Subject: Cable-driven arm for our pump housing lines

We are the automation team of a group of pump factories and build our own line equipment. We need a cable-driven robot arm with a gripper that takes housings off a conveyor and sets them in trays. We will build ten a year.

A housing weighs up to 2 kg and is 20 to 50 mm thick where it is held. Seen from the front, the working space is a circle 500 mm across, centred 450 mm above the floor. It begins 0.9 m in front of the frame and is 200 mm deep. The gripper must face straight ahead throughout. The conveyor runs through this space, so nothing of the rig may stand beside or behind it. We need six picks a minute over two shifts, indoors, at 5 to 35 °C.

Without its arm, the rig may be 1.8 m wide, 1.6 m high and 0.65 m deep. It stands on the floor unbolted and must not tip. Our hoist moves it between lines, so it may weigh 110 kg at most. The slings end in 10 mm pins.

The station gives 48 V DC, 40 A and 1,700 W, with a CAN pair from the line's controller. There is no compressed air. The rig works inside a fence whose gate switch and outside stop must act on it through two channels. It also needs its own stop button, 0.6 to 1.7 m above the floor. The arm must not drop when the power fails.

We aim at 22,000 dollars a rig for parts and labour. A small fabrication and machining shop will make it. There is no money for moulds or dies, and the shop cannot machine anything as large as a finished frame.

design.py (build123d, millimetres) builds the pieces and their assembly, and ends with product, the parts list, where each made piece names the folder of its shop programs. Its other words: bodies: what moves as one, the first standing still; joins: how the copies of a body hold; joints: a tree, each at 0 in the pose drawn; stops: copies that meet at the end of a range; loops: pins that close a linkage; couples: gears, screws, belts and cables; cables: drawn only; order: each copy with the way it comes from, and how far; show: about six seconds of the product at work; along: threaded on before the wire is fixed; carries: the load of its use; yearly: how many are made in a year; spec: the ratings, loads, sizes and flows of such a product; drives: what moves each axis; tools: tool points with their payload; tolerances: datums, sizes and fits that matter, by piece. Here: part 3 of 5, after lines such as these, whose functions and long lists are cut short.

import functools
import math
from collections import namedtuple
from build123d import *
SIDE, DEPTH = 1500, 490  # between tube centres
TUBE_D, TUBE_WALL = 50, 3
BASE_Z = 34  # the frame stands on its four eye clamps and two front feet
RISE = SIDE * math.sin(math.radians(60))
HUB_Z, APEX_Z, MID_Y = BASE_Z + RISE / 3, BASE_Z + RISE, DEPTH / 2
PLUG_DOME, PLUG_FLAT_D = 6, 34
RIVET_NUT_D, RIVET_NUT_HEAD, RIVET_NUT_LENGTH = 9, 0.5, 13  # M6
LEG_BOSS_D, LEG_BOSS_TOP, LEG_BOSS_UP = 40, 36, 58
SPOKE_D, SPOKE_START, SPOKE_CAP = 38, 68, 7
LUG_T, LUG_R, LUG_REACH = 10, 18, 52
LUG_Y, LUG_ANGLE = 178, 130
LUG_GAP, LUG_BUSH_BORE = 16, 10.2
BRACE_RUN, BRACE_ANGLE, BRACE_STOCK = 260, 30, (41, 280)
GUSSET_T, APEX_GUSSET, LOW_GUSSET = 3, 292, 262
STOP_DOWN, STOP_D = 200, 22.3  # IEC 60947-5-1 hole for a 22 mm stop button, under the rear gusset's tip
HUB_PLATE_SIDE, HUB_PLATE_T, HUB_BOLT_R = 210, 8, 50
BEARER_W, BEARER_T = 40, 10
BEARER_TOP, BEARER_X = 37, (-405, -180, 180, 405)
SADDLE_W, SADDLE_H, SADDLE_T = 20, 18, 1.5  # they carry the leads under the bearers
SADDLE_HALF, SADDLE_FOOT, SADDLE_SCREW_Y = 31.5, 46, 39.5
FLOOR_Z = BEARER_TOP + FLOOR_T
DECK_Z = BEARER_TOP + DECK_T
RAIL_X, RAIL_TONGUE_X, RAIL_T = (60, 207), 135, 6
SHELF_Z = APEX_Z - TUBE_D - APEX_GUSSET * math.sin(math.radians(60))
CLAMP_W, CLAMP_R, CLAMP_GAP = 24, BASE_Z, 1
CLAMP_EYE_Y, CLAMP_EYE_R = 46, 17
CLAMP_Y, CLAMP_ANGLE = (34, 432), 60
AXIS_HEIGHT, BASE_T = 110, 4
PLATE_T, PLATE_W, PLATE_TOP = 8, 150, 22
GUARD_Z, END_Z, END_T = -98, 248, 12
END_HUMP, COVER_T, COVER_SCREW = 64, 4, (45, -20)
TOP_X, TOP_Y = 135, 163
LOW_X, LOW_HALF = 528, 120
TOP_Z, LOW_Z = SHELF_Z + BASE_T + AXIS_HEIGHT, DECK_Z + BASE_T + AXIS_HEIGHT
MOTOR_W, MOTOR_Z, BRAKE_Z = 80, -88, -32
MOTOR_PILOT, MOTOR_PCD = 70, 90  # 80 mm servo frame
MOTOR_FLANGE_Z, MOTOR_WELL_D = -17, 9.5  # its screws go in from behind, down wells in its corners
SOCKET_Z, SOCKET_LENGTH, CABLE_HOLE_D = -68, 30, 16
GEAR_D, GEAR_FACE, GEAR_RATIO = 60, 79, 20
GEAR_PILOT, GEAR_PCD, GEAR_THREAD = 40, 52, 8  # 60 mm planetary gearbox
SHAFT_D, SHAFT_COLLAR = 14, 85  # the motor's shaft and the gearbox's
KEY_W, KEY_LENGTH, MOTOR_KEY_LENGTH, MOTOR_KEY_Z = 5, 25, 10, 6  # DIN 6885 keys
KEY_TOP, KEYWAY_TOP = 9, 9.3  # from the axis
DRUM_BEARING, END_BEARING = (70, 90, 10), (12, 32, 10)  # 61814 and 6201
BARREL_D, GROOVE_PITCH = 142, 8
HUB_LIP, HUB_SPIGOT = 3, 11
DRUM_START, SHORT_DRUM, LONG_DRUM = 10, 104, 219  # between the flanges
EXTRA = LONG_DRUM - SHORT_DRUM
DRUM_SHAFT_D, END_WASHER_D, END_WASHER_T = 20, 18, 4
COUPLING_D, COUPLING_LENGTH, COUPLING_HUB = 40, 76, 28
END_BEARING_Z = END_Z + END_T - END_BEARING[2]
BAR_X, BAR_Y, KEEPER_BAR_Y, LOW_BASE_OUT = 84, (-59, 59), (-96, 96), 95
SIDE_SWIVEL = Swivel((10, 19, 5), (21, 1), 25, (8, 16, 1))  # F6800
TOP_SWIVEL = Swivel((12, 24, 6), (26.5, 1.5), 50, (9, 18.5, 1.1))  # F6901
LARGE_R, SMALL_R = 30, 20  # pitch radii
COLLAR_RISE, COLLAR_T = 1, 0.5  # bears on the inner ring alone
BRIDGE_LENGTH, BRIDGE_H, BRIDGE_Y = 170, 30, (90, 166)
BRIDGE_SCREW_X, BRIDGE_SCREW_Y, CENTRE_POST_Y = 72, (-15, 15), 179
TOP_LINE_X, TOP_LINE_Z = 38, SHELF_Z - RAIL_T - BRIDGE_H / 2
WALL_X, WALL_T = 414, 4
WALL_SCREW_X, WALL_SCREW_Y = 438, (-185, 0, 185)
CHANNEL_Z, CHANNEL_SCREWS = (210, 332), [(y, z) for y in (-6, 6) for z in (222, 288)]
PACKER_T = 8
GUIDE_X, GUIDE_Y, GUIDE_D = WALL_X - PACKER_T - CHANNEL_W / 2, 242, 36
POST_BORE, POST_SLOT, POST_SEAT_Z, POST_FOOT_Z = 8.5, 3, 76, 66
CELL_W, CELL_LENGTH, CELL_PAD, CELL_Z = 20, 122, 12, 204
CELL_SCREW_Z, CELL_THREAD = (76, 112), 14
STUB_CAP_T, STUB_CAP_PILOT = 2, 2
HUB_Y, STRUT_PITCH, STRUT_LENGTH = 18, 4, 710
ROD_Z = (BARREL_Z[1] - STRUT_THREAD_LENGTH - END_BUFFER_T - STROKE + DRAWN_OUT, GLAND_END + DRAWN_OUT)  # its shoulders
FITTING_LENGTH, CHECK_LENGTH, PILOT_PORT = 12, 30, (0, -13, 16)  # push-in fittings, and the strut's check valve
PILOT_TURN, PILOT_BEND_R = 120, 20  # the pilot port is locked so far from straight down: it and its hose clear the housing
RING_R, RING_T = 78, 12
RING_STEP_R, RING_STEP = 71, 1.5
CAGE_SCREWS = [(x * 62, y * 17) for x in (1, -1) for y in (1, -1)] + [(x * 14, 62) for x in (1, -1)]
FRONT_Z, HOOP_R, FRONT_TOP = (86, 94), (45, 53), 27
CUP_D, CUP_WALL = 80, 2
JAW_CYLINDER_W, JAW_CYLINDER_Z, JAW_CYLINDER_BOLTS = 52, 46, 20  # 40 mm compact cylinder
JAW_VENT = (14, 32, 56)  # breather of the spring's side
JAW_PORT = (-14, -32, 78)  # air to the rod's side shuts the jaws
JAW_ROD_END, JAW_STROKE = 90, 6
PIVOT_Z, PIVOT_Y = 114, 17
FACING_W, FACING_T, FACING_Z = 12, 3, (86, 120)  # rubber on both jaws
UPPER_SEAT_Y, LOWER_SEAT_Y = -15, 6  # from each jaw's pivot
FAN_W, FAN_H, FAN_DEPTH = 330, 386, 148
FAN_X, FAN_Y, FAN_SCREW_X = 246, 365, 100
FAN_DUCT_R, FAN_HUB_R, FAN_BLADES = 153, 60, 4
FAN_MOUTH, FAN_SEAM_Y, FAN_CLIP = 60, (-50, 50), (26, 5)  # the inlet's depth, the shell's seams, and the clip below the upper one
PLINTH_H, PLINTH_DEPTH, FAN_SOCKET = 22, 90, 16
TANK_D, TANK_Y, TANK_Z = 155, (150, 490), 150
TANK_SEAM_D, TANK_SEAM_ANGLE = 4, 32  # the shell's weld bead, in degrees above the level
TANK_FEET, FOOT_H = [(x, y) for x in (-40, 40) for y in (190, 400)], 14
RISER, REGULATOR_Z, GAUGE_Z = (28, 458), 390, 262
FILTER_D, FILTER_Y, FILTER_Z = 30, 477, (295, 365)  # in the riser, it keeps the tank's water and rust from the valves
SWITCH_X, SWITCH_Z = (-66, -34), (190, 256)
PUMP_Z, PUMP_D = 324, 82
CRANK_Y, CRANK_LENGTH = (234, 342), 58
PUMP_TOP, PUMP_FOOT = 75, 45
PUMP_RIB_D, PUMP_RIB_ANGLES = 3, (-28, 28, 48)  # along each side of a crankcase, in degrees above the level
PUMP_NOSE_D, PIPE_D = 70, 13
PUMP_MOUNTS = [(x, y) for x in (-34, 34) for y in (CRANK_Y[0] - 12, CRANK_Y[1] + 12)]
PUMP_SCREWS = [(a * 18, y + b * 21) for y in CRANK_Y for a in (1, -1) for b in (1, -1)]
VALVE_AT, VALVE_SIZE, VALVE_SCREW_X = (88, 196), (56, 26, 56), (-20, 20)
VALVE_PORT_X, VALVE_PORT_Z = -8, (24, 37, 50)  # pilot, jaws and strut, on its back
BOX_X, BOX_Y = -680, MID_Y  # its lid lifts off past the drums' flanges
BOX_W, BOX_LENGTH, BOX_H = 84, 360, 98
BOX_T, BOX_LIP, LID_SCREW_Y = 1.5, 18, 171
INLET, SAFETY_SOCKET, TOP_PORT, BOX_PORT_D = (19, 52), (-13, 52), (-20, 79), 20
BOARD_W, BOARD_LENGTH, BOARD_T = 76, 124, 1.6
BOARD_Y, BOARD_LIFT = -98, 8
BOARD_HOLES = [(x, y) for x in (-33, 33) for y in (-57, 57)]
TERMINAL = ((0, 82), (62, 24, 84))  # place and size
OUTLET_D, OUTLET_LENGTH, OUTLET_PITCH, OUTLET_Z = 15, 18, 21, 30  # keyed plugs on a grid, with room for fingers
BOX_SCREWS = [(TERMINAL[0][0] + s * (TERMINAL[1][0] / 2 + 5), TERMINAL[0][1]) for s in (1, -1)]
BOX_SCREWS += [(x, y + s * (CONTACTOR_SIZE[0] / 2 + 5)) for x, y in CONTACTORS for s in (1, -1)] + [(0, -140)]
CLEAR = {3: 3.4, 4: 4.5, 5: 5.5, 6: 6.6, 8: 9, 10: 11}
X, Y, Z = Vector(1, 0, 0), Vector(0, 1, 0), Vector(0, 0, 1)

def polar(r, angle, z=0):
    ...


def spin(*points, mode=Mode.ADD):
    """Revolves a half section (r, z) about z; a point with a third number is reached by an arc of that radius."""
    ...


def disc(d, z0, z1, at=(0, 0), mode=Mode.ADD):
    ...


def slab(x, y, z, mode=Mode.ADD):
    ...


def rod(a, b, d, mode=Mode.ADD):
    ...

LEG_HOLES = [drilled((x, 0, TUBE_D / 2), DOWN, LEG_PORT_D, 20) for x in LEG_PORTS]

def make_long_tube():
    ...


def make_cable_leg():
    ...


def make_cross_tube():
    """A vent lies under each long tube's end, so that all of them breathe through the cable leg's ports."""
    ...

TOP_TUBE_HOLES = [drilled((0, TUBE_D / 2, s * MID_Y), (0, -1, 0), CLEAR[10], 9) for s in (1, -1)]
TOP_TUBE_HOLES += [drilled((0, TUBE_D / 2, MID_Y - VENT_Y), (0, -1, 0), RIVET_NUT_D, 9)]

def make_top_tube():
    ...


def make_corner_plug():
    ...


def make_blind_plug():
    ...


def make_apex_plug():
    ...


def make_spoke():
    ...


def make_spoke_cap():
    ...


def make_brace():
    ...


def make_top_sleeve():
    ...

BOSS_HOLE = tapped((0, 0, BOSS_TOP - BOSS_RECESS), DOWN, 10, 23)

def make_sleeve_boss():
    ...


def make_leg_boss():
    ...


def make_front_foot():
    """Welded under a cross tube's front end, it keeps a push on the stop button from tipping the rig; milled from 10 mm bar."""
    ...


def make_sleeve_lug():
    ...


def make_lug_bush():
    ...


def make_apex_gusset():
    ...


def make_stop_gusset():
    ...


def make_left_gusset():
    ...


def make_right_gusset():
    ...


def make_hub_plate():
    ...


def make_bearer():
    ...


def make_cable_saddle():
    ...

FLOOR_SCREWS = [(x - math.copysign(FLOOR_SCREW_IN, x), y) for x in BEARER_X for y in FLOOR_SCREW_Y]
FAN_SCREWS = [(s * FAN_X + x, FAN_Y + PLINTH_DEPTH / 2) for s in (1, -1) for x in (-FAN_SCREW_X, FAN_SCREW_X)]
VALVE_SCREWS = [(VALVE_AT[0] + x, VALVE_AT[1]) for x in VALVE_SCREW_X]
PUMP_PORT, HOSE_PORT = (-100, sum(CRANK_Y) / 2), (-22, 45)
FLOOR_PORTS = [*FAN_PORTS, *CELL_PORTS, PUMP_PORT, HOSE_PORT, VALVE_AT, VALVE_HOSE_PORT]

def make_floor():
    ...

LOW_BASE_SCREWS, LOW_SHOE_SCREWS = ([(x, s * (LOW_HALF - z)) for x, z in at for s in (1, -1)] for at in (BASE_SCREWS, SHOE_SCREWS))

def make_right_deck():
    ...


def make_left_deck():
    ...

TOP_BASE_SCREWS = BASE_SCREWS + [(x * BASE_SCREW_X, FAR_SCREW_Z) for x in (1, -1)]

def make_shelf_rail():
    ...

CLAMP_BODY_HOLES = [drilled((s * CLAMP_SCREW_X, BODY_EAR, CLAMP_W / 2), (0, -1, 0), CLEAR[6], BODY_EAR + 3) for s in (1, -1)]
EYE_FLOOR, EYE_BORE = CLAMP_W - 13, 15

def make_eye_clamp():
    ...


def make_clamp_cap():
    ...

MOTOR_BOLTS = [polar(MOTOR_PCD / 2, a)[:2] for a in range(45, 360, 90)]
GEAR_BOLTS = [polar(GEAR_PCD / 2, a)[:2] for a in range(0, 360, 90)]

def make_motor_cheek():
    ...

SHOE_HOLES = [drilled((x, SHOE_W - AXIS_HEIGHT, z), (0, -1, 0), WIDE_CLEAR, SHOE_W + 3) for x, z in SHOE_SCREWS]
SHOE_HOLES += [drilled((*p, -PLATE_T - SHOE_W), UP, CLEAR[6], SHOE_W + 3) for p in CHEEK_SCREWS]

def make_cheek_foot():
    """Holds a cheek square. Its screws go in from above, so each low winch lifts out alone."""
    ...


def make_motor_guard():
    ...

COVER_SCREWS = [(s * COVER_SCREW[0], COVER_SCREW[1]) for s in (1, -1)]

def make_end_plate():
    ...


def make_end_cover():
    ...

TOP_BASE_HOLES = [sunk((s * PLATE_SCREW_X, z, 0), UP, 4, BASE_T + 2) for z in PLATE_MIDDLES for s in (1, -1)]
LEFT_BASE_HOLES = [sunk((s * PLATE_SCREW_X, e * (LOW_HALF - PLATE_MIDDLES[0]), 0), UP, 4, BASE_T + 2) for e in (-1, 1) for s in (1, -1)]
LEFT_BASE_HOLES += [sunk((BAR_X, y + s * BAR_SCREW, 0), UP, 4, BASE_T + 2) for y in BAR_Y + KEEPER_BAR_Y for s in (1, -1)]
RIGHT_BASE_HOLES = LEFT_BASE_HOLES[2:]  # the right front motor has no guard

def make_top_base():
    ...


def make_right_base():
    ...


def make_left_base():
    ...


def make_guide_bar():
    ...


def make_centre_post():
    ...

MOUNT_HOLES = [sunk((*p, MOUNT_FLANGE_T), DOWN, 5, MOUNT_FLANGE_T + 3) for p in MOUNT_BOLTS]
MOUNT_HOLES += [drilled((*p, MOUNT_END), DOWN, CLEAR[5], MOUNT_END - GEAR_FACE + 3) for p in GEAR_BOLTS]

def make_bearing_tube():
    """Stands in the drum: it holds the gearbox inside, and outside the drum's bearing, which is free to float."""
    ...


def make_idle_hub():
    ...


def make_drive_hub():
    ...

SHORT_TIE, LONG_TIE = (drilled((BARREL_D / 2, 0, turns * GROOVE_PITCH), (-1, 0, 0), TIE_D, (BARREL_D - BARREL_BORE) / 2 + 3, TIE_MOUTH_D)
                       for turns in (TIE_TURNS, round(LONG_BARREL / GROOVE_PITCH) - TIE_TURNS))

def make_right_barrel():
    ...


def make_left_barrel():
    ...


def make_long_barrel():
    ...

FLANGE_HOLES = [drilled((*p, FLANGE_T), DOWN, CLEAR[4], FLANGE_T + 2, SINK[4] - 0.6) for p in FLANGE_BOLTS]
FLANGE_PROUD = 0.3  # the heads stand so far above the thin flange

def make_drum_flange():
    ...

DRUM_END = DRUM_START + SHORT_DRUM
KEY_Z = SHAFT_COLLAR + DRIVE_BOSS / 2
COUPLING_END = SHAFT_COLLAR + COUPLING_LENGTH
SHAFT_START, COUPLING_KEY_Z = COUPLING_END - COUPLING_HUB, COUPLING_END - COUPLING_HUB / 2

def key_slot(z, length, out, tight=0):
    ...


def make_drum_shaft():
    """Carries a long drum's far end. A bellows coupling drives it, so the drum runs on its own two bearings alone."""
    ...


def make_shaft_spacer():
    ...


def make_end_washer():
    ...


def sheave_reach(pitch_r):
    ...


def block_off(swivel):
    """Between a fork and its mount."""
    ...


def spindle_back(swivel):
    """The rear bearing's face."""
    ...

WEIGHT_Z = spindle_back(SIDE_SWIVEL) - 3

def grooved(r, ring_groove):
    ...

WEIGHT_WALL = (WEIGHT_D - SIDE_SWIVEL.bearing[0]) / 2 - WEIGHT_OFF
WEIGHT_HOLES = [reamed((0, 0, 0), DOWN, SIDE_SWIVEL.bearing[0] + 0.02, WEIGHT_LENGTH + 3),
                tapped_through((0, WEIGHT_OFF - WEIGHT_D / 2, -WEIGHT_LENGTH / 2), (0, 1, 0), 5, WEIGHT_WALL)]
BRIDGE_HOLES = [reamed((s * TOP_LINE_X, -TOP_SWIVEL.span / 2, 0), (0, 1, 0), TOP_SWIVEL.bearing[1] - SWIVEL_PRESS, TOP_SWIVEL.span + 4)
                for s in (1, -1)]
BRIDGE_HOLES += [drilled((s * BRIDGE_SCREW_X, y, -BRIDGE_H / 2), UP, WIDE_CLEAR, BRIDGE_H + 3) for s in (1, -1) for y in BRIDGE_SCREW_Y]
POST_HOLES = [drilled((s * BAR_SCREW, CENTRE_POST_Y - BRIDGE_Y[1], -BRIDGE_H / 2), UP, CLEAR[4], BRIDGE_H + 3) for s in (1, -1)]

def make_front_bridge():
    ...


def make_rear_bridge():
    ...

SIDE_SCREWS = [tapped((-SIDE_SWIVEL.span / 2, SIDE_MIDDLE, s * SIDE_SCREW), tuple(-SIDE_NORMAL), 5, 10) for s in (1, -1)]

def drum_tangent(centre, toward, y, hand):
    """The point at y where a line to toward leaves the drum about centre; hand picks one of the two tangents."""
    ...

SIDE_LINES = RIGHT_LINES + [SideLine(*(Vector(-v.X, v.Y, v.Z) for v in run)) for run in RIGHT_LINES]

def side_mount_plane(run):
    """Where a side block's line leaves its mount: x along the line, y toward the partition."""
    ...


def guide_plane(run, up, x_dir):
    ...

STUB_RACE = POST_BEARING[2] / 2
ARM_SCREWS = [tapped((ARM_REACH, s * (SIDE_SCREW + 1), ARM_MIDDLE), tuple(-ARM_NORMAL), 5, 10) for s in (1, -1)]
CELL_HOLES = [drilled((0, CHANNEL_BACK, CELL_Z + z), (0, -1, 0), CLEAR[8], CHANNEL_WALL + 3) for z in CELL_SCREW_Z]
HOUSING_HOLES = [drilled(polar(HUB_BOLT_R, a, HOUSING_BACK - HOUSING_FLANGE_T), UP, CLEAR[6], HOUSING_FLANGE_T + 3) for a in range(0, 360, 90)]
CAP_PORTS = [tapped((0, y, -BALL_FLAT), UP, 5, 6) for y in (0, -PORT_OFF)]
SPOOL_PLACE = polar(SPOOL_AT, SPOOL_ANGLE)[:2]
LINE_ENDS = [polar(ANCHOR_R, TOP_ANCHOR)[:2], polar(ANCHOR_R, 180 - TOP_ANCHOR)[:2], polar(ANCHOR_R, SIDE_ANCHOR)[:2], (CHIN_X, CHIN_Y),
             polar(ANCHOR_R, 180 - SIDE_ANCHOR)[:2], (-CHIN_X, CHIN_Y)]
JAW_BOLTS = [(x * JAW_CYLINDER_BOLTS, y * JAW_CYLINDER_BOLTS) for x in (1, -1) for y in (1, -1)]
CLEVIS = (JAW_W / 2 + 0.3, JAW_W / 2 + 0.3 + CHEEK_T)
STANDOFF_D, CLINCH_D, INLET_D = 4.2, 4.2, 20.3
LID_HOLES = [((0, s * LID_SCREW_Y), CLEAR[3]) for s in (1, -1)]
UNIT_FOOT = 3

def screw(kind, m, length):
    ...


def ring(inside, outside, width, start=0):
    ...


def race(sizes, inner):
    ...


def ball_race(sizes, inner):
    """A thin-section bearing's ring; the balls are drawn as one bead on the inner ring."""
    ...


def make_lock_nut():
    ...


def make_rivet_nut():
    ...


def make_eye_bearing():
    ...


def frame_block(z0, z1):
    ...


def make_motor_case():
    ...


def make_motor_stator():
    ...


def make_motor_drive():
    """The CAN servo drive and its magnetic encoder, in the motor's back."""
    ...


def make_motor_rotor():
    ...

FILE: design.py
def make_brake():
    with BuildPart() as brake:
        frame_block(BRAKE_Z, -PLATE_T)
        disc(MOTOR_PILOT - 0.05, -PLATE_T, 3 - PLATE_T)
        disc(MOTOR_PILOT, BRAKE_Z, BRAKE_Z + 3, mode=Mode.SUBTRACT)
        disc(64, BRAKE_Z, BRAKE_Z + 10, mode=Mode.SUBTRACT)
        disc(SHAFT_D + 2, BRAKE_Z, 0, mode=Mode.SUBTRACT)
        for p in MOTOR_BOLTS:
            disc(CLEAR[5], BRAKE_Z, 0, p, Mode.SUBTRACT)
            disc(MOTOR_WELL_D, BRAKE_Z, MOTOR_FLANGE_Z, p, Mode.SUBTRACT)
    return brake.part


def make_gearbox_case():
    with BuildPart() as case:
        spin((12.05, -4), (GEAR_D / 2, -4), (GEAR_D / 2, GEAR_FACE), (GEAR_PILOT / 2, GEAR_FACE), (GEAR_PILOT / 2, GEAR_FACE + 3),
             (8.55, GEAR_FACE + 3), (8.55, 62), (24, 62), (24, 26), (12.05, 26))
        for p in GEAR_BOLTS:
            disc(5, GEAR_FACE - GEAR_THREAD, GEAR_FACE, p, Mode.SUBTRACT)
    return case.part


def make_gearbox_input():
    with BuildPart() as sun:
        spin((SHAFT_D / 2, -2), (12, -2), (12, 26.1), (16, 26.1), (16, 30), (4, 30), (4, 48), (0, 48), (0, 15), (SHAFT_D / 2, 15))
        slab((0, KEYWAY_TOP), (-KEY_W / 2, KEY_W / 2), (-2, 15), Mode.SUBTRACT)
    return sun.part


GEAR_SHAFT_THREAD = [(0, 0, DRUM_END - 0.5 - z) for z in (0, 12)]


def make_gearbox_output():
    r, end = SHAFT_D / 2, GEAR_SHAFT_THREAD[0][2]
    with BuildPart() as carrier:
        spin((0, 48.1), (23, 48.1), (23, 61.9), (8.5, 61.9), (8.5, SHAFT_COLLAR), (r, SHAFT_COLLAR), (r, end), (0, end))
        for a in range(0, 360, 120):
            disc(18, 32, 48.1, polar(13.5, a)[:2])
        rod(*GEAR_SHAFT_THREAD, 5, Mode.SUBTRACT)
        add(key_slot(KEY_Z, KEY_LENGTH, 4, tight=0.03), mode=Mode.SUBTRACT)
    return carrier.part


def parallel_key(length):
    with BuildPart() as key:
        add(key_slot(0, length, KEY_W))
    return key.part


COUPLING_THREADS = [[(-x / 2, 0, z) for x in (COUPLING_D, SHAFT_D)] for z in (KEY_Z, COUPLING_KEY_Z)]


def make_coupling():
    r, R, near, far = (SHAFT_D + 0.01) / 2, COUPLING_D / 2, SHAFT_COLLAR + COUPLING_HUB + 1, SHAFT_START
    folds = [p for z in range(near + 1, far - 2, 4) for p in grooved(R, (COUPLING_D - 8, z, z + 2))]
    with BuildPart() as coupling:
        spin((r, SHAFT_COLLAR), (R, SHAFT_COLLAR), *folds, (R, COUPLING_END), (r, COUPLING_END), (r, far), (R - 4.5, far), (R - 4.5, near), (r, near))
        slab((0, KEYWAY_TOP), (-KEY_W / 2, KEY_W / 2), (SHAFT_COLLAR, COUPLING_END), Mode.SUBTRACT)
        for mouth, _ in COUPLING_THREADS:
            rod(mouth, (0, 0, mouth[2]), 5, Mode.SUBTRACT)
    return coupling.part


CELL_THREADS = [[(0, CELL_PAD - y, z) for y in (0, CELL_THREAD)] for z in CELL_SCREW_Z] + [[(0, 0, 0), (0, 0, 17)]]


def make_load_cell():
    h = CELL_W / 2
    with BuildPart() as cell:
        slab((-h, h), (-h, h), (0, CELL_LENGTH))
        slab((-h, h), (h, CELL_PAD), (CELL_SCREW_Z[0] - 10, CELL_LENGTH))
        with BuildSketch(Plane.XZ):
            with Locations((0, 31), (0, 54)):
                SlotOverall(20, 11, rotation=90)
        extrude(amount=h, both=True, mode=Mode.SUBTRACT)
        for ends in CELL_THREADS:
            rod(*ends, 8, Mode.SUBTRACT)
    return cell.part

def make_push_fitting():
    with BuildPart() as fitting:
        spin((1, -4), (2.5, -4), (2.5, 0), (4, 0), (4, FITTING_LENGTH - 2), (3, FITTING_LENGTH - 2), (3, FITTING_LENGTH), (1, FITTING_LENGTH))
    return fitting.part


def make_check_valve():
    """Shuts the strut's air in unless its pilot port has pressure."""
    with BuildPart() as valve:
        spin((1, -4), (2.5, -4), (2.5, 0), (4.75, 0), (4.75, CHECK_LENGTH - 2), (3, CHECK_LENGTH - 2), (3, CHECK_LENGTH), (1, CHECK_LENGTH))
        rod((0, -3, PILOT_PORT[2]), PILOT_PORT, 8)
    return valve.part


def make_jaw_cylinder():
    with BuildPart() as body:
        with BuildSketch(Plane.XY.offset(JAW_CYLINDER_Z)):
            RectangleRounded(JAW_CYLINDER_W, JAW_CYLINDER_W, 7)
        extrude(amount=FRONT_Z[0] - JAW_CYLINDER_Z)
        disc(40, 52, 66 + JAW_STROKE, mode=Mode.SUBTRACT)  # the shut jaws leave 4 of its 10 mm
        disc(16.1, 60, FRONT_Z[0], mode=Mode.SUBTRACT)
        for p in JAW_BOLTS:
            disc(6, JAW_CYLINDER_Z, FRONT_Z[0], p, Mode.SUBTRACT)
    return body.part


def make_jaw_piston():
    with BuildPart() as piston:
        spin((0, 56), (19.95, 56), (19.95, 66), (8, 66), (8, JAW_ROD_END), (4, JAW_ROD_END), (4, JAW_ROD_END - 12), (0, JAW_ROD_END - 12))
    return piston.part


def make_air_elbow():
    with BuildPart() as elbow:
        with Locations(JAW_PORT):
            Sphere(5.9)
        rod(JAW_PORT, (JAW_PORT[0], -JAW_CYLINDER_W / 2, JAW_PORT[2]), 9)
        rod(JAW_PORT, (*JAW_PORT[:2], JAW_PORT[2] - 9), 8)
    return elbow.part


def make_breather():
    with BuildPart() as breather:
        with Locations(JAW_VENT):
            Sphere(5.9)
        rod(JAW_VENT, (JAW_VENT[0], JAW_CYLINDER_W / 2, JAW_VENT[2]), 9)
    return breather.part


FAN_THREADS = {s: [(s * FAN_SCREW_X, y - FAN_H / 2 - PLINTH_H, -PLINTH_DEPTH / 2) for y in (0, 14)] for s in (1, -1)}


def make_fan_housing():
    """z points to the front, 0 is the front face."""
    w, h, rim = FAN_W / 2, FAN_H / 2, 12
    with BuildPart() as housing:
        for z in (0, rim - FAN_DEPTH):
            with BuildSketch(Plane.XY.offset(z)):
                RectangleRounded(FAN_W, FAN_H, 34)
            extrude(amount=-rim)
        with BuildSketch() as waist:
            with Locations((0, -2)):
                Rectangle(FAN_W - 8, FAN_H - 4)
            chamfer(waist.vertices(), 38)
        extrude(amount=-FAN_DEPTH)
        with BuildSketch():
            Ellipse(w - 8, h - 10)
        with BuildSketch(Plane.XY.offset(-FAN_MOUTH)):
            Circle(FAN_DUCT_R)
        loft(mode=Mode.SUBTRACT)
        disc(2 * FAN_DUCT_R, -FAN_DEPTH, -FAN_MOUTH, mode=Mode.SUBTRACT)
        with BuildSketch():
            with GridLocations(FAN_W - 66, FAN_H - 78, 2, 2):
                RectangleRounded(32, 38, 7)
        extrude(amount=-20, mode=Mode.SUBTRACT)
        with GridLocations(FAN_W - 66, FAN_H - 78, 2, 2):
            Cylinder(5, 3 * FAN_DEPTH, mode=Mode.SUBTRACT)
        slab((34 - w, w - 34), (-h, -h - PLINTH_H), (0, -PLINTH_DEPTH))
        rod((0, -h - PLINTH_H, -PLINTH_DEPTH / 2), (0, FAN_SOCKET - h - PLINTH_H, -PLINTH_DEPTH / 2), 10, Mode.SUBTRACT)  # keyed socket for its lead
        for y in FAN_SEAM_Y:  # seams of the shell, outside and in the duct
            mouth, throat = (w - 8) * math.sqrt(1 - (y / (h - 10)) ** 2) + 2, math.sqrt(FAN_DUCT_R**2 - y**2) + 2
            half = [(mouth, 0), (throat, -FAN_MOUTH), (throat, rim - FAN_DEPTH)]
            with BuildSketch(Plane.XZ.offset(-y)):
                Polygon(*[(-x, z) for x, z in half], *half[::-1], align=None)
            extrude(amount=1, both=True, mode=Mode.SUBTRACT)
            for s in (1, -1):
                slab((s * (w - 6), s * w), (y - 1, y + 1), (-rim, rim - FAN_DEPTH), Mode.SUBTRACT)
        slab((w - 8, w), (FAN_SEAM_Y[1] - FAN_CLIP[0], FAN_SEAM_Y[1]), (0, FAN_CLIP[1]))
        for s in (1, -1):
            rod(*FAN_THREADS[s], 6, Mode.SUBTRACT)
    return housing.part


def make_fan_guard():
    """The rear grille, which carries the motor."""
    with BuildPart() as guard:
        with BuildSketch(Plane.XY.offset(-FAN_DEPTH)):
            for r in range(FAN_DUCT_R, 50, -10):
                Circle(r)
                Circle(r - 7, mode=Mode.SUBTRACT)
        extrude(amount=3)
        for a in (60, 150):
            with Locations(Location((0, 0, 5 - FAN_DEPTH), (0, 0, a))):
                Box(2 * FAN_DUCT_R - 2, 12, 10)
        disc(100, -FAN_DEPTH, -40)
        disc(12.1, -100, -40, mode=Mode.SUBTRACT)
    return guard.part


def make_fan_impeller():
    def chord(r, width, twist):
        return Plane((r, 0, -52), x_dir=(0, math.cos(math.radians(twist)), math.sin(math.radians(twist))), z_dir=(1, 0, 0))

    with BuildPart() as blade:
        for r, width, twist in ((FAN_HUB_R - 5, 56, 48), (95, 92, 36), (130, 118, 28)):
            with BuildSketch(chord(r, width, twist)):
                Rectangle(width, 5)
        loft()
    with BuildPart() as impeller:
        spin((0, -6), (24, -6), (26, -10), (FAN_HUB_R - 8, -10), (FAN_HUB_R, -18, 8), (FAN_HUB_R, -92), (0, -92))
        with PolarLocations(0, FAN_BLADES, 45):
            add(blade.part)
        spin((6, -39.9), (51, -39.9), (51, -93), (6, -93), mode=Mode.SUBTRACT)
    return impeller.part


def lengthwise(z):
    """z of this plane runs to the rear, along the compressor."""
    return Plane((0, 0, z), x_dir=(-1, 0, 0), z_dir=(0, 1, 0))


GAUGE_PORT = [(RISER[0], RISER[1] + y, GAUGE_Z) for y in (-9, 1)]
PIPE_PORTS = [[(-12, CRANK_Y[0] - y, PUMP_TOP - 12) for y in (31, 21)], [(x, CRANK_Y[1] + 8, PUMP_TOP - 12) for x in (31, 21)]]


def make_air_tank():
    (y0, y1), R, saddle = TANK_Y, TANK_D / 2, TANK_Z + TANK_D / 2 + 24
    with BuildPart() as shell:
        spin((0, y0), (R - 24, y0), (R - 22, y0 + 2), (R, y0 + 26, -30), (R + 1, y0 + 27), (R + 1, y0 + 31), (R, y0 + 32), (R, y1 - 26),
             (R - 22, y1, -30), (0, y1))
    with BuildPart() as tank:
        add(lengthwise(TANK_Z).location * shell.part)
        out, up, _ = polar(R - 0.5, TANK_SEAM_ANGLE)
        rod((out, y0 + 34, TANK_Z + up), (out, y1 - 28, TANK_Z + up), TANK_SEAM_D)
        for x, y in TANK_FEET:
            disc(16, FLOOR_Z + FOOT_H, TANK_Z - 40, (x, y))
            disc(8, FLOOR_Z + FOOT_H, FLOOR_Z + FOOT_H + 14, (x, y), Mode.SUBTRACT)
        for y in (CRANK_Y[0] - 40, CRANK_Y[1] + 40):
            slab((-46, 46), (y - 12, y + 12), (saddle - 4, saddle))
            slab((-40, 40), (y - 2, y + 2), (TANK_Z + 55, saddle))
        for s in (1, -1):
            slab((s * 36, s * 42), (CRANK_Y[0] - 40, CRANK_Y[1] + 40), (saddle - 16, saddle - 2))
        for p in PUMP_MOUNTS:  # rubber mounts with their studs
            disc(22, saddle - 18, PUMP_Z - PUMP_FOOT, p)
            disc(6, saddle, PUMP_Z - PUMP_FOOT + 4.5, p)
        disc(22, TANK_Z + 60, saddle + 20, (RISER[0], CRANK_Y[0] - 52))  # check valve
        disc(9, TANK_Z + 40, saddle + 16, (54, CRANK_Y[1] - 8))  # safety valve
        disc(14, TANK_Z + 60, REGULATOR_Z, RISER)
        disc(FILTER_D, *FILTER_Z, (RISER[0], FILTER_Y))
        slab(SWITCH_X, (PUMP_PORT[1] - 18, PUMP_PORT[1] + 18), SWITCH_Z)  # pressure switch
        rod((RISER[0], RISER[1] + 8, GAUGE_Z), GAUGE_PORT[0], 18)
        rod(*GAUGE_PORT, 10, Mode.SUBTRACT)
        for x0, x1, d in ((-44, 44, 20), (-40, -18, 30), (-8, 8, 28)):
            rod((x0, RISER[1], REGULATOR_Z), (x1, RISER[1], REGULATOR_Z), d)  # regulator
        rod((0, 420, TANK_Z - R + 4), (0, 420, TANK_Z - R - 16), 14)  # drain
    return tank.part


def make_tank_foot():
    with BuildPart() as foot:
        spin((3, 0), (15, 0), (15, FOOT_H - 4), (12, FOOT_H), (4, FOOT_H), (4, FOOT_H + 12), (0, FOOT_H + 12), (0, 11), (3, 11))
    return foot.part


def make_pump_motor():
    """The black stator between the crankcases."""
    with BuildPart() as motor:
        rod((0, CRANK_Y[0] + CRANK_LENGTH / 2, PUMP_Z), (0, CRANK_Y[1] - CRANK_LENGTH / 2, PUMP_Z), PUMP_D + 4)
        fillet(motor.edges().filter_by(GeomType.CIRCLE), 2)
        rod((0, CRANK_Y[0], PUMP_Z), (0, CRANK_Y[1], PUMP_Z), 40, Mode.SUBTRACT)
    return motor.part


def make_pump_crankcase():
    h, R = CRANK_LENGTH / 2, PUMP_D / 2
    with BuildPart() as case:
        rod((0, CRANK_Y[0], 0), (0, CRANK_Y[1], 0), 40)
        for y, s in zip(CRANK_Y, (-1, 1)):
            rod((0, y, 0), (0, y + s * (h + 8), 0), PUMP_NOSE_D)
        for y in CRANK_Y:
            rod((0, y - h, 0), (0, y + h, 0), PUMP_D)
            slab((-45, 45), (y - 24, y + 24), (-PUMP_FOOT, 6 - PUMP_FOOT))
            disc(48, 0, R + 14, (0, y))
            slab((-31, 31), (y - 31, y + 31), (R + 14, PUMP_TOP))
            for s in (1, -1):
                with BuildSketch(Plane.YZ.offset(s * (R - 5))):
                    with Locations((y, 0)):
                        SlotOverall(34, 12)
                extrude(amount=s * 8, mode=Mode.SUBTRACT)
                for out, up, _ in (polar(R, a) for a in PUMP_RIB_ANGLES):
                    rod((s * out, y - h + 2, up), (s * out, y + h - 2, up), PUMP_RIB_D)
        rod((0, CRANK_Y[0] - h - 8, 0), (0, CRANK_Y[1] + h + 8, 0), 34, Mode.SUBTRACT)
        for p in PUMP_MOUNTS:
            disc(6, -PUMP_FOOT, 5 - PUMP_FOOT, p, Mode.SUBTRACT)
        for ends in PIPE_PORTS:
            rod(*ends, PIPE_D, Mode.SUBTRACT)
        for p in PUMP_SCREWS:
            disc(4, PUMP_TOP - 6, PUMP_TOP, p, Mode.SUBTRACT)
    return case.part


def make_pump_rotor():
    """One rotor with an eccentric under each head."""
    ends = [y + s * (CRANK_LENGTH / 2 - 0.1) for y, s in zip(CRANK_Y, (-1, 1))]
    with BuildPart() as rotor:
        rod((0, ends[0], 0), (0, ends[1], 0), 12)
        rod((0, CRANK_Y[0] + 15, 0), (0, CRANK_Y[1] - 15, 0), 33.9)
        for y, throw in zip(CRANK_Y, (4, -4)):
            rod((0, y - 8, throw), (0, y + 8, throw), 24)
    return rotor.part


def make_pump_head():
    with BuildPart() as head:
        slab((-14, 14), CRANK_Y, (0, 8))
        for y in CRANK_Y:
            slab((-28, 28), (y - 28, y + 28), (0, 5))
            for x in range(-24, 25, 12):
                slab((x - 2, x + 2), (y - 26, y + 26), (5, 12))
        for p in PUMP_SCREWS:
            disc(CLEAR[4], 0, 5, p, Mode.SUBTRACT)
    return head.part


def make_pump_fan_cover(length=28):
    R = PUMP_D / 2 + 2
    with BuildPart() as cover:
        spin((0, 8), (PUMP_NOSE_D / 2, 8), (PUMP_NOSE_D / 2, 0), (R, 0), (R, length - 5), (R - 5, length, -5), (R - 9, length), (R - 10, length - 3),
             (R - 18, length - 3), (R - 19, length), (R - 23, length), (R - 24, length - 3), (0, length - 3))
    return cover.part


def make_pump_pipe():
    (_, first), (_, last) = PIPE_PORTS
    x, z, front, tee = 44, first[2], CRANK_Y[0] - 44, sum(CRANK_Y) / 2 - 14
    corners = [first, (first[0], front, z), (x, front, z), (x, last[1], z), last]
    with BuildPart() as pipes:
        for a, b in zip(corners, corners[1:]):
            rod(a, b, PIPE_D)
        with Locations(corners[1:-1]):
            Sphere(8.5, rotation=(35, 35, 0))
        rod((x, tee - 14, z), (x, tee + 14, z), 17)
        rod((x, tee, z), (x - 24, tee, z + 4), 12)
    return pipes.part


def make_gauge():
    with BuildPart() as gauge:
        spin((0, -8), (5, -8), (5, 0), (19, 0), (19, 18), (15, 18), (15, 16), (0, 16))
    return gauge.part


def make_valve_block():
    w, d, h = VALVE_SIZE
    with BuildPart() as block:
        with BuildSketch(Plane.XZ) as face:
            Rectangle(w, h, align=(Align.CENTER, Align.MIN))
            fillet(face.vertices().group_by(Axis.Y)[-1], 8)
        extrude(amount=d / 2, both=True)
        rod((10, -d / 2, h - 16), (10, -d / 2 - 6, h - 16), 18)  # silencer
        rod((0, -d / 2, 12), (0, -d / 2 - 3, 12), 12)  # manual override
        for z in VALVE_PORT_Z:
            rod((VALVE_PORT_X, d / 2, z), (VALVE_PORT_X, d / 2 + FITTING_LENGTH, z), 8)  # push-in fittings
        disc(10, 0, FAN_SOCKET, mode=Mode.SUBTRACT)  # keyed socket for its lead
        for x in VALVE_SCREW_X:
            disc(4, 0, 10, (x, 0), Mode.SUBTRACT)
    return block.part


def make_stop_button():
    with BuildPart() as button:
        spin((0, -34), (10, -34), (10, -12), (11, -12), (11, 0), (14, 0), (14, 8), (9, 8), (9, 16), (19, 16), (19, 22), (0, 27, -40))
    return button.part


def make_inlet():
    with BuildPart() as inlet:
        spin((0, -14), (10, -14), (10, 0), (13, 0), (13, 3), (10, 3), (10, 16), (8, 16), (8, 5), (0, 5))
    return inlet.part


def make_grommet():
    r = BOX_PORT_D / 2
    with BuildPart() as grommet:
        spin((r - 2.5, -BOX_T - 2), (r + 2, -BOX_T - 2), (r + 2, -BOX_T), (r, -BOX_T), (r, 0), (r + 2, 0), (r + 2, 2), (r - 2.5, 2))
    return grommet.part


def cable_bush(wall, hole_d=CABLE_HOLE_D):
    R = (hole_d + 0.1) / 2
    with BuildPart() as bush:
        spin((R - 1.2, -wall), (R, -wall), (R, 0), (R + 2, 0), (R + 2, 1.5), (R - 1.2, 1.5))
    return bush.part


def box_unit(w, length, h):
    """A unit with a screw foot at each side."""
    with BuildPart() as unit:
        slab((-w / 2, w / 2), (-length / 2, length / 2), (0, h))
        chamfer(unit.edges().group_by(Axis.Z)[-1], 3)
        slab((-w / 2 - 9.5, w / 2 + 9.5), (-6, 6), (0, UNIT_FOOT))
        for s in (1, -1):
            disc(CLEAR[4], 0, UNIT_FOOT, (s * (w / 2 + 5), 0), Mode.SUBTRACT)
    return unit.part


# Outlets as (x, z): seven toward the leads' window, in the order of the leads, and two toward the rear for the top winches.
OUTLETS = [(column * OUTLET_PITCH, OUTLET_Z + row * OUTLET_PITCH) for column, row in ((0, 2), (1, 1), (-1, 1), (0, 1), (1, 0), (-1, 0), (0, 0))]
REAR_OUTLETS = [(s * OUTLET_PITCH / 2, OUTLET_Z + 2 * OUTLET_PITCH) for s in (1, -1)]


def make_terminal_block():
    with BuildPart() as block:
        add(box_unit(*TERMINAL[1]))
        for s, outlets in ((-1, OUTLETS), (1, REAR_OUTLETS)):
            for x, z in outlets:
                rod((x, 0, z - BOX_T), (x, s * (TERMINAL[1][1] / 2 + OUTLET_LENGTH), z - BOX_T), OUTLET_D)
    return block.part


def make_clinch_nut():
    with BuildPart() as part:
        spin((1.5, -0.9), (CLINCH_D / 2, -0.9), (CLINCH_D / 2, 0), (3.15, 0), (3.15, 1.5), (1.5, 1.5))
    return part.part


# ================================================================ places
FLIP = Rot(0, 180, 0)
HALF_TURN = Pos(0, DEPTH, 0) * Rot(0, 0, 180)  # the left half is the right half, turned about the middle
BOTH = (Location(), HALF_TURN)


def point(place, *p):
    return (place * Pos(*p)).position


def way(place, v):
    return point(place, Vector(v)) - place.position


def facing(at, normal, x_dir=None):
    return Plane(origin=at, x_dir=x_dir, z_dir=normal).location


def third(k, y):
    """In the plane of a triangle, about its centre, turned by k thirds; z points to the front."""
    return Pos(0, y, HUB_Z) * Plane.XZ.location * Rot(0, 0, 120 * k)


def corner(k, y):
    """0 is the apex, 1 the left corner, 2 the right one; y points outward."""
    return third(k, y) * Pos(0, 2 * RISE / 3)


def seat(hole, lift=0):
    """Where a screw or pin stands on the mouth of a hole."""
    return facing(Vector(hole.at) - Vector(hole.along) * lift, -Vector(hole.along))


def brace_place(side, end):
    start = Vector(0, MID_Y - end * (BRACE_RUN - MID_Y), APEX_Z)
    along = Y * end * math.cos(math.radians(BRACE_ANGLE)) + Vector(side / 2, 0, -math.sin(math.radians(60))) * math.sin(math.radians(BRACE_ANGLE))
    return Plane(start, x_dir=along, z_dir=along.cross(Y * end)).location


LONG_TUBES = [third(k, y) * Pos(0, -RISE / 3) for y in (0, DEPTH) for k in range(3)]
CORNER_ENDS = [corner(k, y) * turn * Pos(0, 0, TUBE_D / 2) for k in (1, 2) for y, turn in ((0, Location()), (DEPTH, FLIP))]
APEX_ENDS = [corner(0, y) * turn * Pos(0, 0, TUBE_D / 2) for y, turn in ((0, Location()), (DEPTH, FLIP))]
LEG_BOSS = LONG_TUBES[2] * Pos(SIDE / 2 - LEG_BOSS_UP, 0)
CORNER_FACES = [LEG_BOSS * Pos(0, 0, LEG_BOSS_TOP)] + [p * Pos(0, 0, PLUG_DOME) for p in CORNER_ENDS[1:]]
SPOKES = [third(k, 0) * Rot(0, 0, -90) for k in range(3)]
GUSSETS = [[corner(k, y) * Pos(0, -TUBE_D, -GUSSET_T / 2) for y in (0, DEPTH)] for k in range(3)]
BRACES = [brace_place(side, end) for end in (-1, 1) for side in (1, -1)]
TOP_TUBE = corner(0, MID_Y)
BOSS = TOP_TUBE * Rot(0, 90, 0) * Rot(0, 0, 90)
LUG = corner(0, LUG_Y) * Rot(0, 0, LUG_ANGLE)
CLAMPS = [half * Pos(SIDE / 2, y + CLAMP_W, BASE_Z) * Plane.XZ.location * Rot(0, 0, CLAMP_ANGLE - 90) for half in BOTH for y in CLAMP_Y]
LOW_BASES = [half * Pos(LOW_X, MID_Y, DECK_Z) for half in BOTH]
TOP_BASES = [half * Pos(TOP_X, TOP_Y, SHELF_Z) for half in BOTH]
REARWARD, FORWARD = Plane((0, 0, 0), x_dir=-X, z_dir=Y).location, Plane.XZ.location

# Winches: 1 top right, 2 top left, 3 right front, 4 right rear, 5 left rear, 6 left front.
TOP_WINCHES = [half * Pos(TOP_X, TOP_Y, TOP_Z) * REARWARD for half in BOTH]
LOW_WINCHES = [half * Pos(LOW_X, MID_Y + s * LOW_HALF, LOW_Z) * turn for half in BOTH for s, turn in ((-1, REARWARD), (1, FORWARD))]
WINCHES = TOP_WINCHES + LOW_WINCHES
FAR_ENDS = [w * Pos(0, 0, DRUM_END + EXTRA * (k < 2)) for k, w in enumerate(WINCHES)]
FLANGES = [p for w, far in zip(WINCHES, FAR_ENDS) for p in (w * Pos(0, 0, DRUM_START) * FLIP, far)]
END_WASHERS = [w * Pos(0, 0, END_BEARING_Z + END_BEARING[2]) for w in TOP_WINCHES] + FAR_ENDS[2:]
KEY_PLACES = [w * Pos(0, 0, KEY_Z) for w in WINCHES] + [w * Pos(0, 0, z) for z in (KEY_Z + EXTRA, COUPLING_KEY_Z) for w in TOP_WINCHES]

HUB = third(0, HUB_Y)
STRUT = HUB * Rot(-STRUT_PITCH, 0, 0)
HEAD = STRUT * Pos(0, 0, STRUT_LENGTH)
PISTON = STRUT * Pos(0, 0, ROD_Z[0])
SPOOL = HEAD * Pos(*SPOOL_PLACE, -RING_T / 2)
FANS = [Pos(s * FAN_X, FAN_Y, FLOOR_Z + PLINTH_H + FAN_H / 2) * FORWARD for s in (1, -1)]
BOX = Pos(BOX_X, BOX_Y, DECK_Z)
LID = BOX * Pos(0, 0, BOX_H)
GUIDES = [Pos(s * GUIDE_X, GUIDE_Y, 0) for s in (1, -1)]
GUIDE_SHEAVES = [guide_plane(run, up, run.comes - run.goes).location for run, up in zip(SIDE_LINES, (1, -1, 1, -1))]
ARMS = [guide_plane(run, 1, X * run.mount.X).location for run in SIDE_LINES[::2]]
PACKERS = [Plane((x, GUIDE_Y, 0), x_dir=Y, z_dir=X).location for x in (WALL_X - PACKER_T, -WALL_X)]
SIDE_MOUNTS = [side_mount_plane(run).location for run in SIDE_LINES]
BRIDGES = [Pos(0, y, TOP_LINE_Z) for y in BRIDGE_Y]


def swivel_place(at, along, target):
    """A block on its swivel axis, turned so that the line leaves its sheave toward target."""
    aside = target - at - along * (target - at).dot(along)
    return Plane(at, x_dir=along, z_dir=aside.cross(along)).location


LINE_WINCH = (0, 1, 2, 3, 5, 4)
ANCHORS = [point(HEAD, *p, -RING_T / 2) for p in LINE_ENDS]
FORK_Y = [y + s * (TOP_SWIVEL.span / 2 + block_off(TOP_SWIVEL)) for y, s in zip(BRIDGE_Y, (-1, 1))]
RISER_Y = FORK_Y[1] + sheave_reach(LARGE_R) + LARGE_R
DRUM_POINTS = [drum_tangent(w.position, Vector(s * TOP_LINE_X, 0, TOP_LINE_Z), RISER_Y, -s) for w, s in zip(TOP_WINCHES, (1, -1))]
DRUM_POINTS += [run.drum for run in SIDE_LINES]
GROOVE_HANDS, BARREL_TIES = (1, 1, -1, -1, 1, 1), [LONG_TIE] * 2 + [SHORT_TIE] * 4  # by winch; 1 is right-handed


def barrel_place(k):
    """The barrel of winch k, turned as far as its line is paid out: the groove passes where the line leaves."""
    place = WINCHES[k] * Pos(0, 0, DRUM_START + HUB_LIP)
    at = point(place.inverse(), DRUM_POINTS[LINE_WINCH.index(k)])
    return place * Rot(0, 0, math.degrees(math.atan2(at.Y, at.X)) - GROOVE_HANDS[k] * 360 * at.Z / GROOVE_PITCH)


BARRELS = [barrel_place(k) for k in range(6)]
BLOCKS = [swivel_place(Vector(s * TOP_LINE_X, FORK_Y[0], TOP_LINE_Z), -Y, ANCHORS[k]) for k, s in enumerate((1, -1))]
BLOCKS += [swivel_place(run.mount + run.goes * block_off(SIDE_SWIVEL), run.goes, a) for run, a in zip(SIDE_LINES, ANCHORS[2:])]
BLOCKS += [swivel_place(Vector(s * TOP_LINE_X, FORK_Y[1], TOP_LINE_Z), Y, DRUM_POINTS[k]) for k, s in enumerate((1, -1))]
BLOCK_R = [LARGE_R] * 2 + [SMALL_R] * 4 + [LARGE_R] * 2
SHEAVES = [b * Pos(sheave_reach(r), -r) * FLIP for b, r in zip(BLOCKS, BLOCK_R)] + GUIDE_SHEAVES
SHEAVES_BOTH_WAYS = [s * side for s in SHEAVES[:8] for side in (FLIP, Location())]
LARGE_BLOCKS, SMALL_BLOCKS = (0, 1, 6, 7), (2, 3, 4, 5)
ALONG_X = Rot(0, 90, 0)
TOP_SPINDLES, SIDE_SPINDLES = ([BLOCKS[k] * ALONG_X for k in kind] for kind in (LARGE_BLOCKS, SMALL_BLOCKS))
TOP_BEARINGS, SIDE_BEARINGS = ([s * p for s in spindles for p in (Pos(0, 0, -COLLAR_T) * FLIP, Pos(0, 0, spindle_back(swivel)))]
                               for spindles, swivel in ((TOP_SPINDLES, TOP_SWIVEL), (SIDE_SPINDLES, SIDE_SWIVEL)))
WEIGHTS = [s * Pos(0, 0, WEIGHT_Z) for s in SIDE_SPINDLES]
SET_SCREWS = [w * facing(foot, -X) for w in TOP_WINCHES for _, foot in COUPLING_THREADS] + [w * seat(WEIGHT_HOLES[1], -WEIGHT_WALL) for w in WEIGHTS]
FACINGS = [HEAD * facing((0, s * PIVOT_Y + y, PIVOT_Z + sum(FACING_Z) / 2), -Y * s, X) for s, y in ((1, UPPER_SEAT_Y), (-1, LOWER_SEAT_Y))]
CHECK_VALVE = STRUT * Pos(CAP_PORTS[1].at) * FLIP * Rot(0, 0, PILOT_TURN)
STOP = GUSSETS[0][1] * Pos(0, -STOP_DOWN) * FLIP
SOCKETS = [BOX * facing((x, BOX_LENGTH / 2, z), Y) for x, z in (INLET, SAFETY_SOCKET)]
JAW_PINS = [HEAD * Pos(CLEVIS[1], s * PIVOT_Y, PIVOT_Z) * ALONG_X for s in (1, -1)]
BASE_BUSHES = [Pos(point(w, 0, 0, SOCKET_Z)) * Pos(0, 0, -AXIS_HEIGHT) for w in WINCHES]
FLOOR_BUSHES = [Pos(*p, BEARER_TOP) * FLIP for p in FLOOR_PORTS]
BASE_WASHERS = [b * Pos(*p, BASE_T) for bases, at in ((TOP_BASES, TOP_BASE_SCREWS), (LOW_BASES, LOW_BASE_SCREWS)) for b in bases for p in at]
SHOE_WASHERS = [w * seat(h) for w in WINCHES for h in SHOE_HOLES[:4]]
LEG_BUSHES = [LONG_TUBES[5] * seat(h) for h in LEG_HOLES]
SADDLES = [Pos(x, MID_Y, BEARER_TOP - BEARER_T) for x in BEARER_X]
RIVET_NUT = TOP_TUBE * seat(TOP_TUBE_HOLES[2])

# Screws by their use: kind of head, thread, length, places. They, and the strut's threads, go in with medium threadlocker.
SCREWS = {
    "Corner screw": ("button", 10, 16, [p * Pos(0, 0, 2) for p in CORNER_FACES[1:]]),
    "Apex screw": ("button", 10, 16, [TOP_TUBE * seat(h) for h in TOP_TUBE_HOLES[:2]]),
    "Vent screw": ("button", 6, 12, [RIVET_NUT * Pos(0, 0, RIVET_NUT_HEAD)]),
    "Boss screw": ("button", 10, 12, [BOSS * seat(BOSS_HOLE), CORNER_FACES[0] * Pos(0, 0, 2)]),
    "Lug bolt": ("cap", 10, 50, [LUG * Pos(LUG_REACH, 0)]),
    "Clamp screw": ("cap", 6, 30, [c * seat(h) for c in CLAMPS for h in CLAMP_BODY_HOLES]),
    "Floor screw": ("button", 5, 12, [Pos(*p, FLOOR_Z) for p in FLOOR_SCREWS]),
    "Saddle screw": ("button", 4, 8, [p * Pos(0, s * SADDLE_SCREW_Y, -SADDLE_T) * FLIP for p in SADDLES for s in (1, -1)]),
    "Unit screw": ("button", 6, 12, [Pos(*p, BEARER_TOP) * FLIP for p in TANK_FEET + FAN_SCREWS]),
    "Pump screw": ("cap", 4, 10, [Pos(*p, PUMP_Z + PUMP_TOP + 5) for p in PUMP_SCREWS]),
    "Valve screw": ("button", 4, 10, [Pos(*p, BEARER_TOP) * FLIP for p in VALVE_SCREWS]),
    "Gearbox screw": ("cap", 5, 12, [w * seat(h) for w in WINCHES for h in MOUNT_HOLES[3:]]),
    "Tube screw": ("sunk", 5, 12, [w * seat(h) for w in WINCHES for h in MOUNT_HOLES[:3]]),
    "Motor screw": ("cap", 5, 16, [w * Pos(*p, MOTOR_FLANGE_Z) * FLIP for w in WINCHES for p in MOTOR_BOLTS]),
    "Cheek screw": ("cap", 6, 35, [w * seat(h) for w in WINCHES for h in SHOE_HOLES[4:]]),
    "Foot screw": ("cap", 5, 35, [p * Pos(0, 0, 1) for p in SHOE_WASHERS]),
    "Flange screw": ("sunk", 4, 12, [f * seat(h, FLANGE_PROUD) for f in FLANGES for h in FLANGE_HOLES]),
    "End screw": ("sunk", 5, 12, [p * Pos(0, 0, END_WASHER_T) for p in END_WASHERS]),
    "Cover screw": ("button", 4, 12, [w * Pos(*p, END_Z + END_T + COVER_T) for w in TOP_WINCHES for p in COVER_SCREWS]),
    "Top plate screw": ("sunk", 4, 16, [b * seat(h) for b in TOP_BASES for h in TOP_BASE_HOLES]),
    "Low plate screw": ("sunk", 4, 16, [b * seat(h) for b, holes in zip(LOW_BASES, (RIGHT_BASE_HOLES, LEFT_BASE_HOLES)) for h in holes]),
    "Base screw": ("cap", 5, 10, [p * Pos(0, 0, 1) for p in BASE_WASHERS]),
    "Bridge screw": ("cap", 5, 35, [b * seat(h) for b in BRIDGES for h in BRIDGE_HOLES[2:]]),

    "Post screw": ("cap", 4, 40, [BRIDGES[1] * seat(h) for h in POST_HOLES]),
    "Wall screw": ("button", 5, 10, [Pos(s * WALL_SCREW_X, MID_Y + y, DECK_Z + WALL_T) for s in (1, -1) for y in WALL_SCREW_Y]),
    "Mount screw": ("button", 5, 12, [m * seat(h, WALL_T) for m in SIDE_MOUNTS for h in SIDE_SCREWS]),
    "Arm screw": ("button", 5, 12, [a * seat(h, WALL_T) for a in ARMS for h in ARM_SCREWS]),
    "Stub screw": ("button", 10, 30, [a * Pos(0, 0, STUB_RACE + STUB_CAP_T) for a in ARMS]),
    "Channel screw": ("button", 5, 20, [facing((s * (WALL_X + WALL_T), GUIDE_Y + y, z), X * s) for s in (1, -1) for y, z in CHANNEL_SCREWS]),
    "Cell screw": ("button", 8, 16, [g * seat(h) for g in GUIDES for h in CELL_HOLES]),
    "Post bolt": ("cap", 8, 140, [g * Pos(0, 0, POST_SEAT_Z) * FLIP for g in GUIDES]),
    "Housing screw": ("cap", 6, 12, [HUB * seat(h) for h in HOUSING_HOLES]),
    "Cage screw": ("cap", 4, 20, [HEAD * Pos(*p, -RING_T / 2) * FLIP for p in CAGE_SCREWS]),
    "Cylinder screw": ("cap", 6, 16, [HEAD * Pos(*p, FRONT_Z[1]) for p in JAW_BOLTS]),
    "Cup screw": ("button", 6, 12, [HEAD * Pos(*p, JAW_CYLINDER_Z - CUP_WALL) * FLIP for p in JAW_BOLTS[1:3]]),
    "Spool screw": ("button", 6, 20, [HEAD * Pos(*SPOOL_PLACE, RING_T / 2 - RING_STEP)]),
    "Terminal screw": ("cap", 4, 10, [BOX * Pos(*p, BOX_T + UNIT_FOOT) for p in BOX_SCREWS[:-1]]),
    "Box screw": ("button", 4, 8, [BOX * Pos(*BOX_SCREWS[-1], BOX_T)]),
    "Board screw": ("button", 3, 6, [BOX * Pos(x, y + BOARD_Y, BOARD_LIFT + BOARD_T) for x, y in BOARD_HOLES]),
    "Lid screw": ("button", 3, 6, [LID * Pos(*p, BOX_T) for p, _ in LID_HOLES]),
}


def screws(name):
    *sizes, places = SCREWS[name]
    return copies(screw(*sizes), places)


def copies(piece, places, shift=Location()):
    return [place * shift * piece for place in places]


def opposite(place, start):
    """Two dowels that point away from each other along x, from start outward."""
    return [place * Rot(0, s * 90, 0) * Pos(0, 0, start) for s in (1, -1)]


if __name__ == "__main__":
    assembly = Compound(children=[
        *copies(make_long_tube(), LONG_TUBES[:5]),  # Long tube
        LONG_TUBES[5] * make_cable_leg(),  # Cable leg-1
        *copies(make_cross_tube(), [corner(k, MID_Y) for k in (1, 2)]),  # Cross tube
        TOP_TUBE * make_top_tube(),  # Top tube-1
        CORNER_ENDS[0] * make_blind_plug(),  # Blind plug-1
        *copies(make_corner_plug(), CORNER_ENDS[1:]),  # Corner plug
        LEG_BOSS * make_leg_boss(),  # Leg boss-1
        *copies(make_front_foot(), [Pos(s * SIDE / 2, 0) for s in (-1, 1)]),  # Front foot
        *copies(make_apex_plug(), APEX_ENDS),  # Apex plug
        *copies(make_spoke(), SPOKES),  # Spoke
        *copies(make_spoke_cap(), SPOKES, Pos(SPOKE_START, 0) * Rot(0, -90, 0)),  # Spoke cap
        *copies(make_brace(), BRACES),  # Brace
        TOP_TUBE * make_top_sleeve(),  # Top sleeve-1
        BOSS * make_sleeve_boss(),  # Sleeve boss-1
        *copies(make_sleeve_lug(), [LUG * Pos(0, 0, z) for z in (-LUG_T, -2 * LUG_T - LUG_GAP)]),  # Sleeve lug
        LUG * Pos(LUG_REACH, 0, -LUG_T - LUG_GAP) * make_lug_bush(),  # Lug bush-1
        LUG * Pos(LUG_REACH, 0, -2 * LUG_T - LUG_GAP) * FLIP * make_lock_nut(),  # Lug nut-1
        RIVET_NUT * make_rivet_nut(),  # Rivet nut-1
        GUSSETS[0][0] * make_apex_gusset(),  # Apex gusset-1
        GUSSETS[0][1] * make_stop_gusset(),  # Stop gusset-1
        *copies(make_left_gusset(), GUSSETS[1]),  # Left gusset
        *copies(make_right_gusset(), GUSSETS[2]),  # Right gusset
        third(0, SPOKE_D / 2 + HUB_PLATE_T) * make_hub_plate(),  # Hub plate-1
        *copies(make_bearer(), [Pos(x, MID_Y, BEARER_TOP - BEARER_T / 2) * Rot(0, 180 * (x > 0), 0) for x in BEARER_X]),  # Bearer
        *copies(make_cable_saddle(), SADDLES),  # Cable saddle
        Pos(0, MID_Y, BEARER_TOP) * make_right_deck(),  # Right deck-1
        HALF_TURN * Pos(0, MID_Y, BEARER_TOP) * make_left_deck(),  # Left deck-1
        *copies(make_shelf_rail(), BOTH, Pos(0, 0, SHELF_Z - RAIL_T)),  # Shelf rail
        *copies(ring(10.5, 20, 2), CORNER_FACES),  # Corner washer
        *copies(make_eye_clamp(), CLAMPS),  # Eye clamp
        *copies(make_clamp_cap(), CLAMPS, Rot(0, 0, 180)),  # Clamp cap
        *copies(make_eye_bearing(), CLAMPS, Pos(0, CLAMP_EYE_Y, EYE_FLOOR)),  # Eye bearing
        Pos(0, 0, BEARER_TOP) * make_floor(),  # Floor-1
        *copies(make_top_base(), TOP_BASES),  # Top base
        LOW_BASES[0] * make_right_base(),  # Right base-1
        LOW_BASES[1] * make_left_base(),  # Left base-1
        *copies(ring(5.3, 10, 1), BASE_WASHERS + SHOE_WASHERS),  # Base washer
        *copies(make_motor_cheek(), WINCHES, Pos(0, 0, -PLATE_T)),  # Motor cheek
        *copies(make_cheek_foot(), WINCHES),  # Cheek foot
        *copies(make_motor_guard(), TOP_WINCHES + LOW_WINCHES[1:], Pos(0, 0, GUARD_Z)),  # Motor guard
        *copies(make_end_plate(), TOP_WINCHES, Pos(0, 0, END_Z)),  # End plate
        WINCHES[0] * Pos(0, 0, END_Z + END_T) * make_end_cover(),  # Rear cover-1
        WINCHES[1] * Pos(0, 0, END_Z + END_T) * make_end_cover(),  # Front cover-1
        *copies(make_guide_bar(), [b * Pos(BAR_X, y, BASE_T) for b in LOW_BASES for y in BAR_Y]),  # Guide bar
        *copies(make_guide_bar(), [b * Pos(BAR_X, y, BASE_T) for b in LOW_BASES for y in KEEPER_BAR_Y]),  # Keeper bar
        Pos(0, CENTRE_POST_Y, TOP_LINE_Z + BRIDGE_H / 2) * Rot(0, 0, 90) * make_centre_post(),  # Centre post-1
        *copies(make_bearing_tube(), WINCHES),  # Bearing tube
        *copies(make_motor_case(), WINCHES),  # Motor case
        *copies(make_motor_stator(), WINCHES),  # Motor stator
        *copies(make_motor_drive(), WINCHES),  # Motor drive
        *copies(make_motor_rotor(), WINCHES),  # Motor rotor
        *copies(make_brake(), WINCHES),  # Brake
        *copies(ring(SHAFT_D, 60, 4, BRAKE_Z + 4.5), WINCHES),  # Brake disc
        *copies(make_gearbox_case(), WINCHES),  # Gearbox case
        *copies(make_gearbox_input(), WINCHES),  # Gearbox input
        *copies(make_gearbox_output(), WINCHES),  # Gearbox output
        *copies(parallel_key(KEY_LENGTH), KEY_PLACES),  # Key
        *copies(parallel_key(MOTOR_KEY_LENGTH), WINCHES, Pos(0, 0, MOTOR_KEY_Z)),  # Motor key
        *copies(ball_race(DRUM_BEARING, True), WINCHES, Pos(0, 0, DRUM_START)),  # Drum bearing inner
        *copies(ball_race(DRUM_BEARING, False), WINCHES, Pos(0, 0, DRUM_START)),  # Drum bearing outer
        *copies(make_idle_hub(), WINCHES, Pos(0, 0, DRUM_START)),  # Idle hub
        *copies(make_drive_hub(), FAR_ENDS),  # Drive hub
        *copies(make_long_barrel(), BARRELS[:2]),  # Long barrel
        *copies(make_right_barrel(), BARRELS[2:4]),  # Right barrel
        *copies(make_left_barrel(), BARRELS[4:]),  # Left barrel
        *copies(make_drum_flange(), FLANGES),  # Drum flange
        *copies(make_end_washer(), END_WASHERS),  # End washer
        *copies(make_drum_shaft(), TOP_WINCHES),  # Drum shaft
        *copies(make_coupling(), TOP_WINCHES),  # Coupling
        *copies(ring(0.1, 5, 5, -5), SET_SCREWS, Pos(0, 0, 5)),  # Set screw
        *copies(make_shaft_spacer(), FAR_ENDS[:2]),  # Shaft spacer
        *copies(race(END_BEARING, True), TOP_WINCHES, Pos(0, 0, END_BEARING_Z)),  # End bearing inner
        *copies(race(END_BEARING, False), TOP_WINCHES, Pos(0, 0, END_BEARING_Z)),  # End bearing outer
        BRIDGES[0] * make_front_bridge(),  # Front bridge-1
        BRIDGES[1] * make_rear_bridge(),  # Rear bridge-1
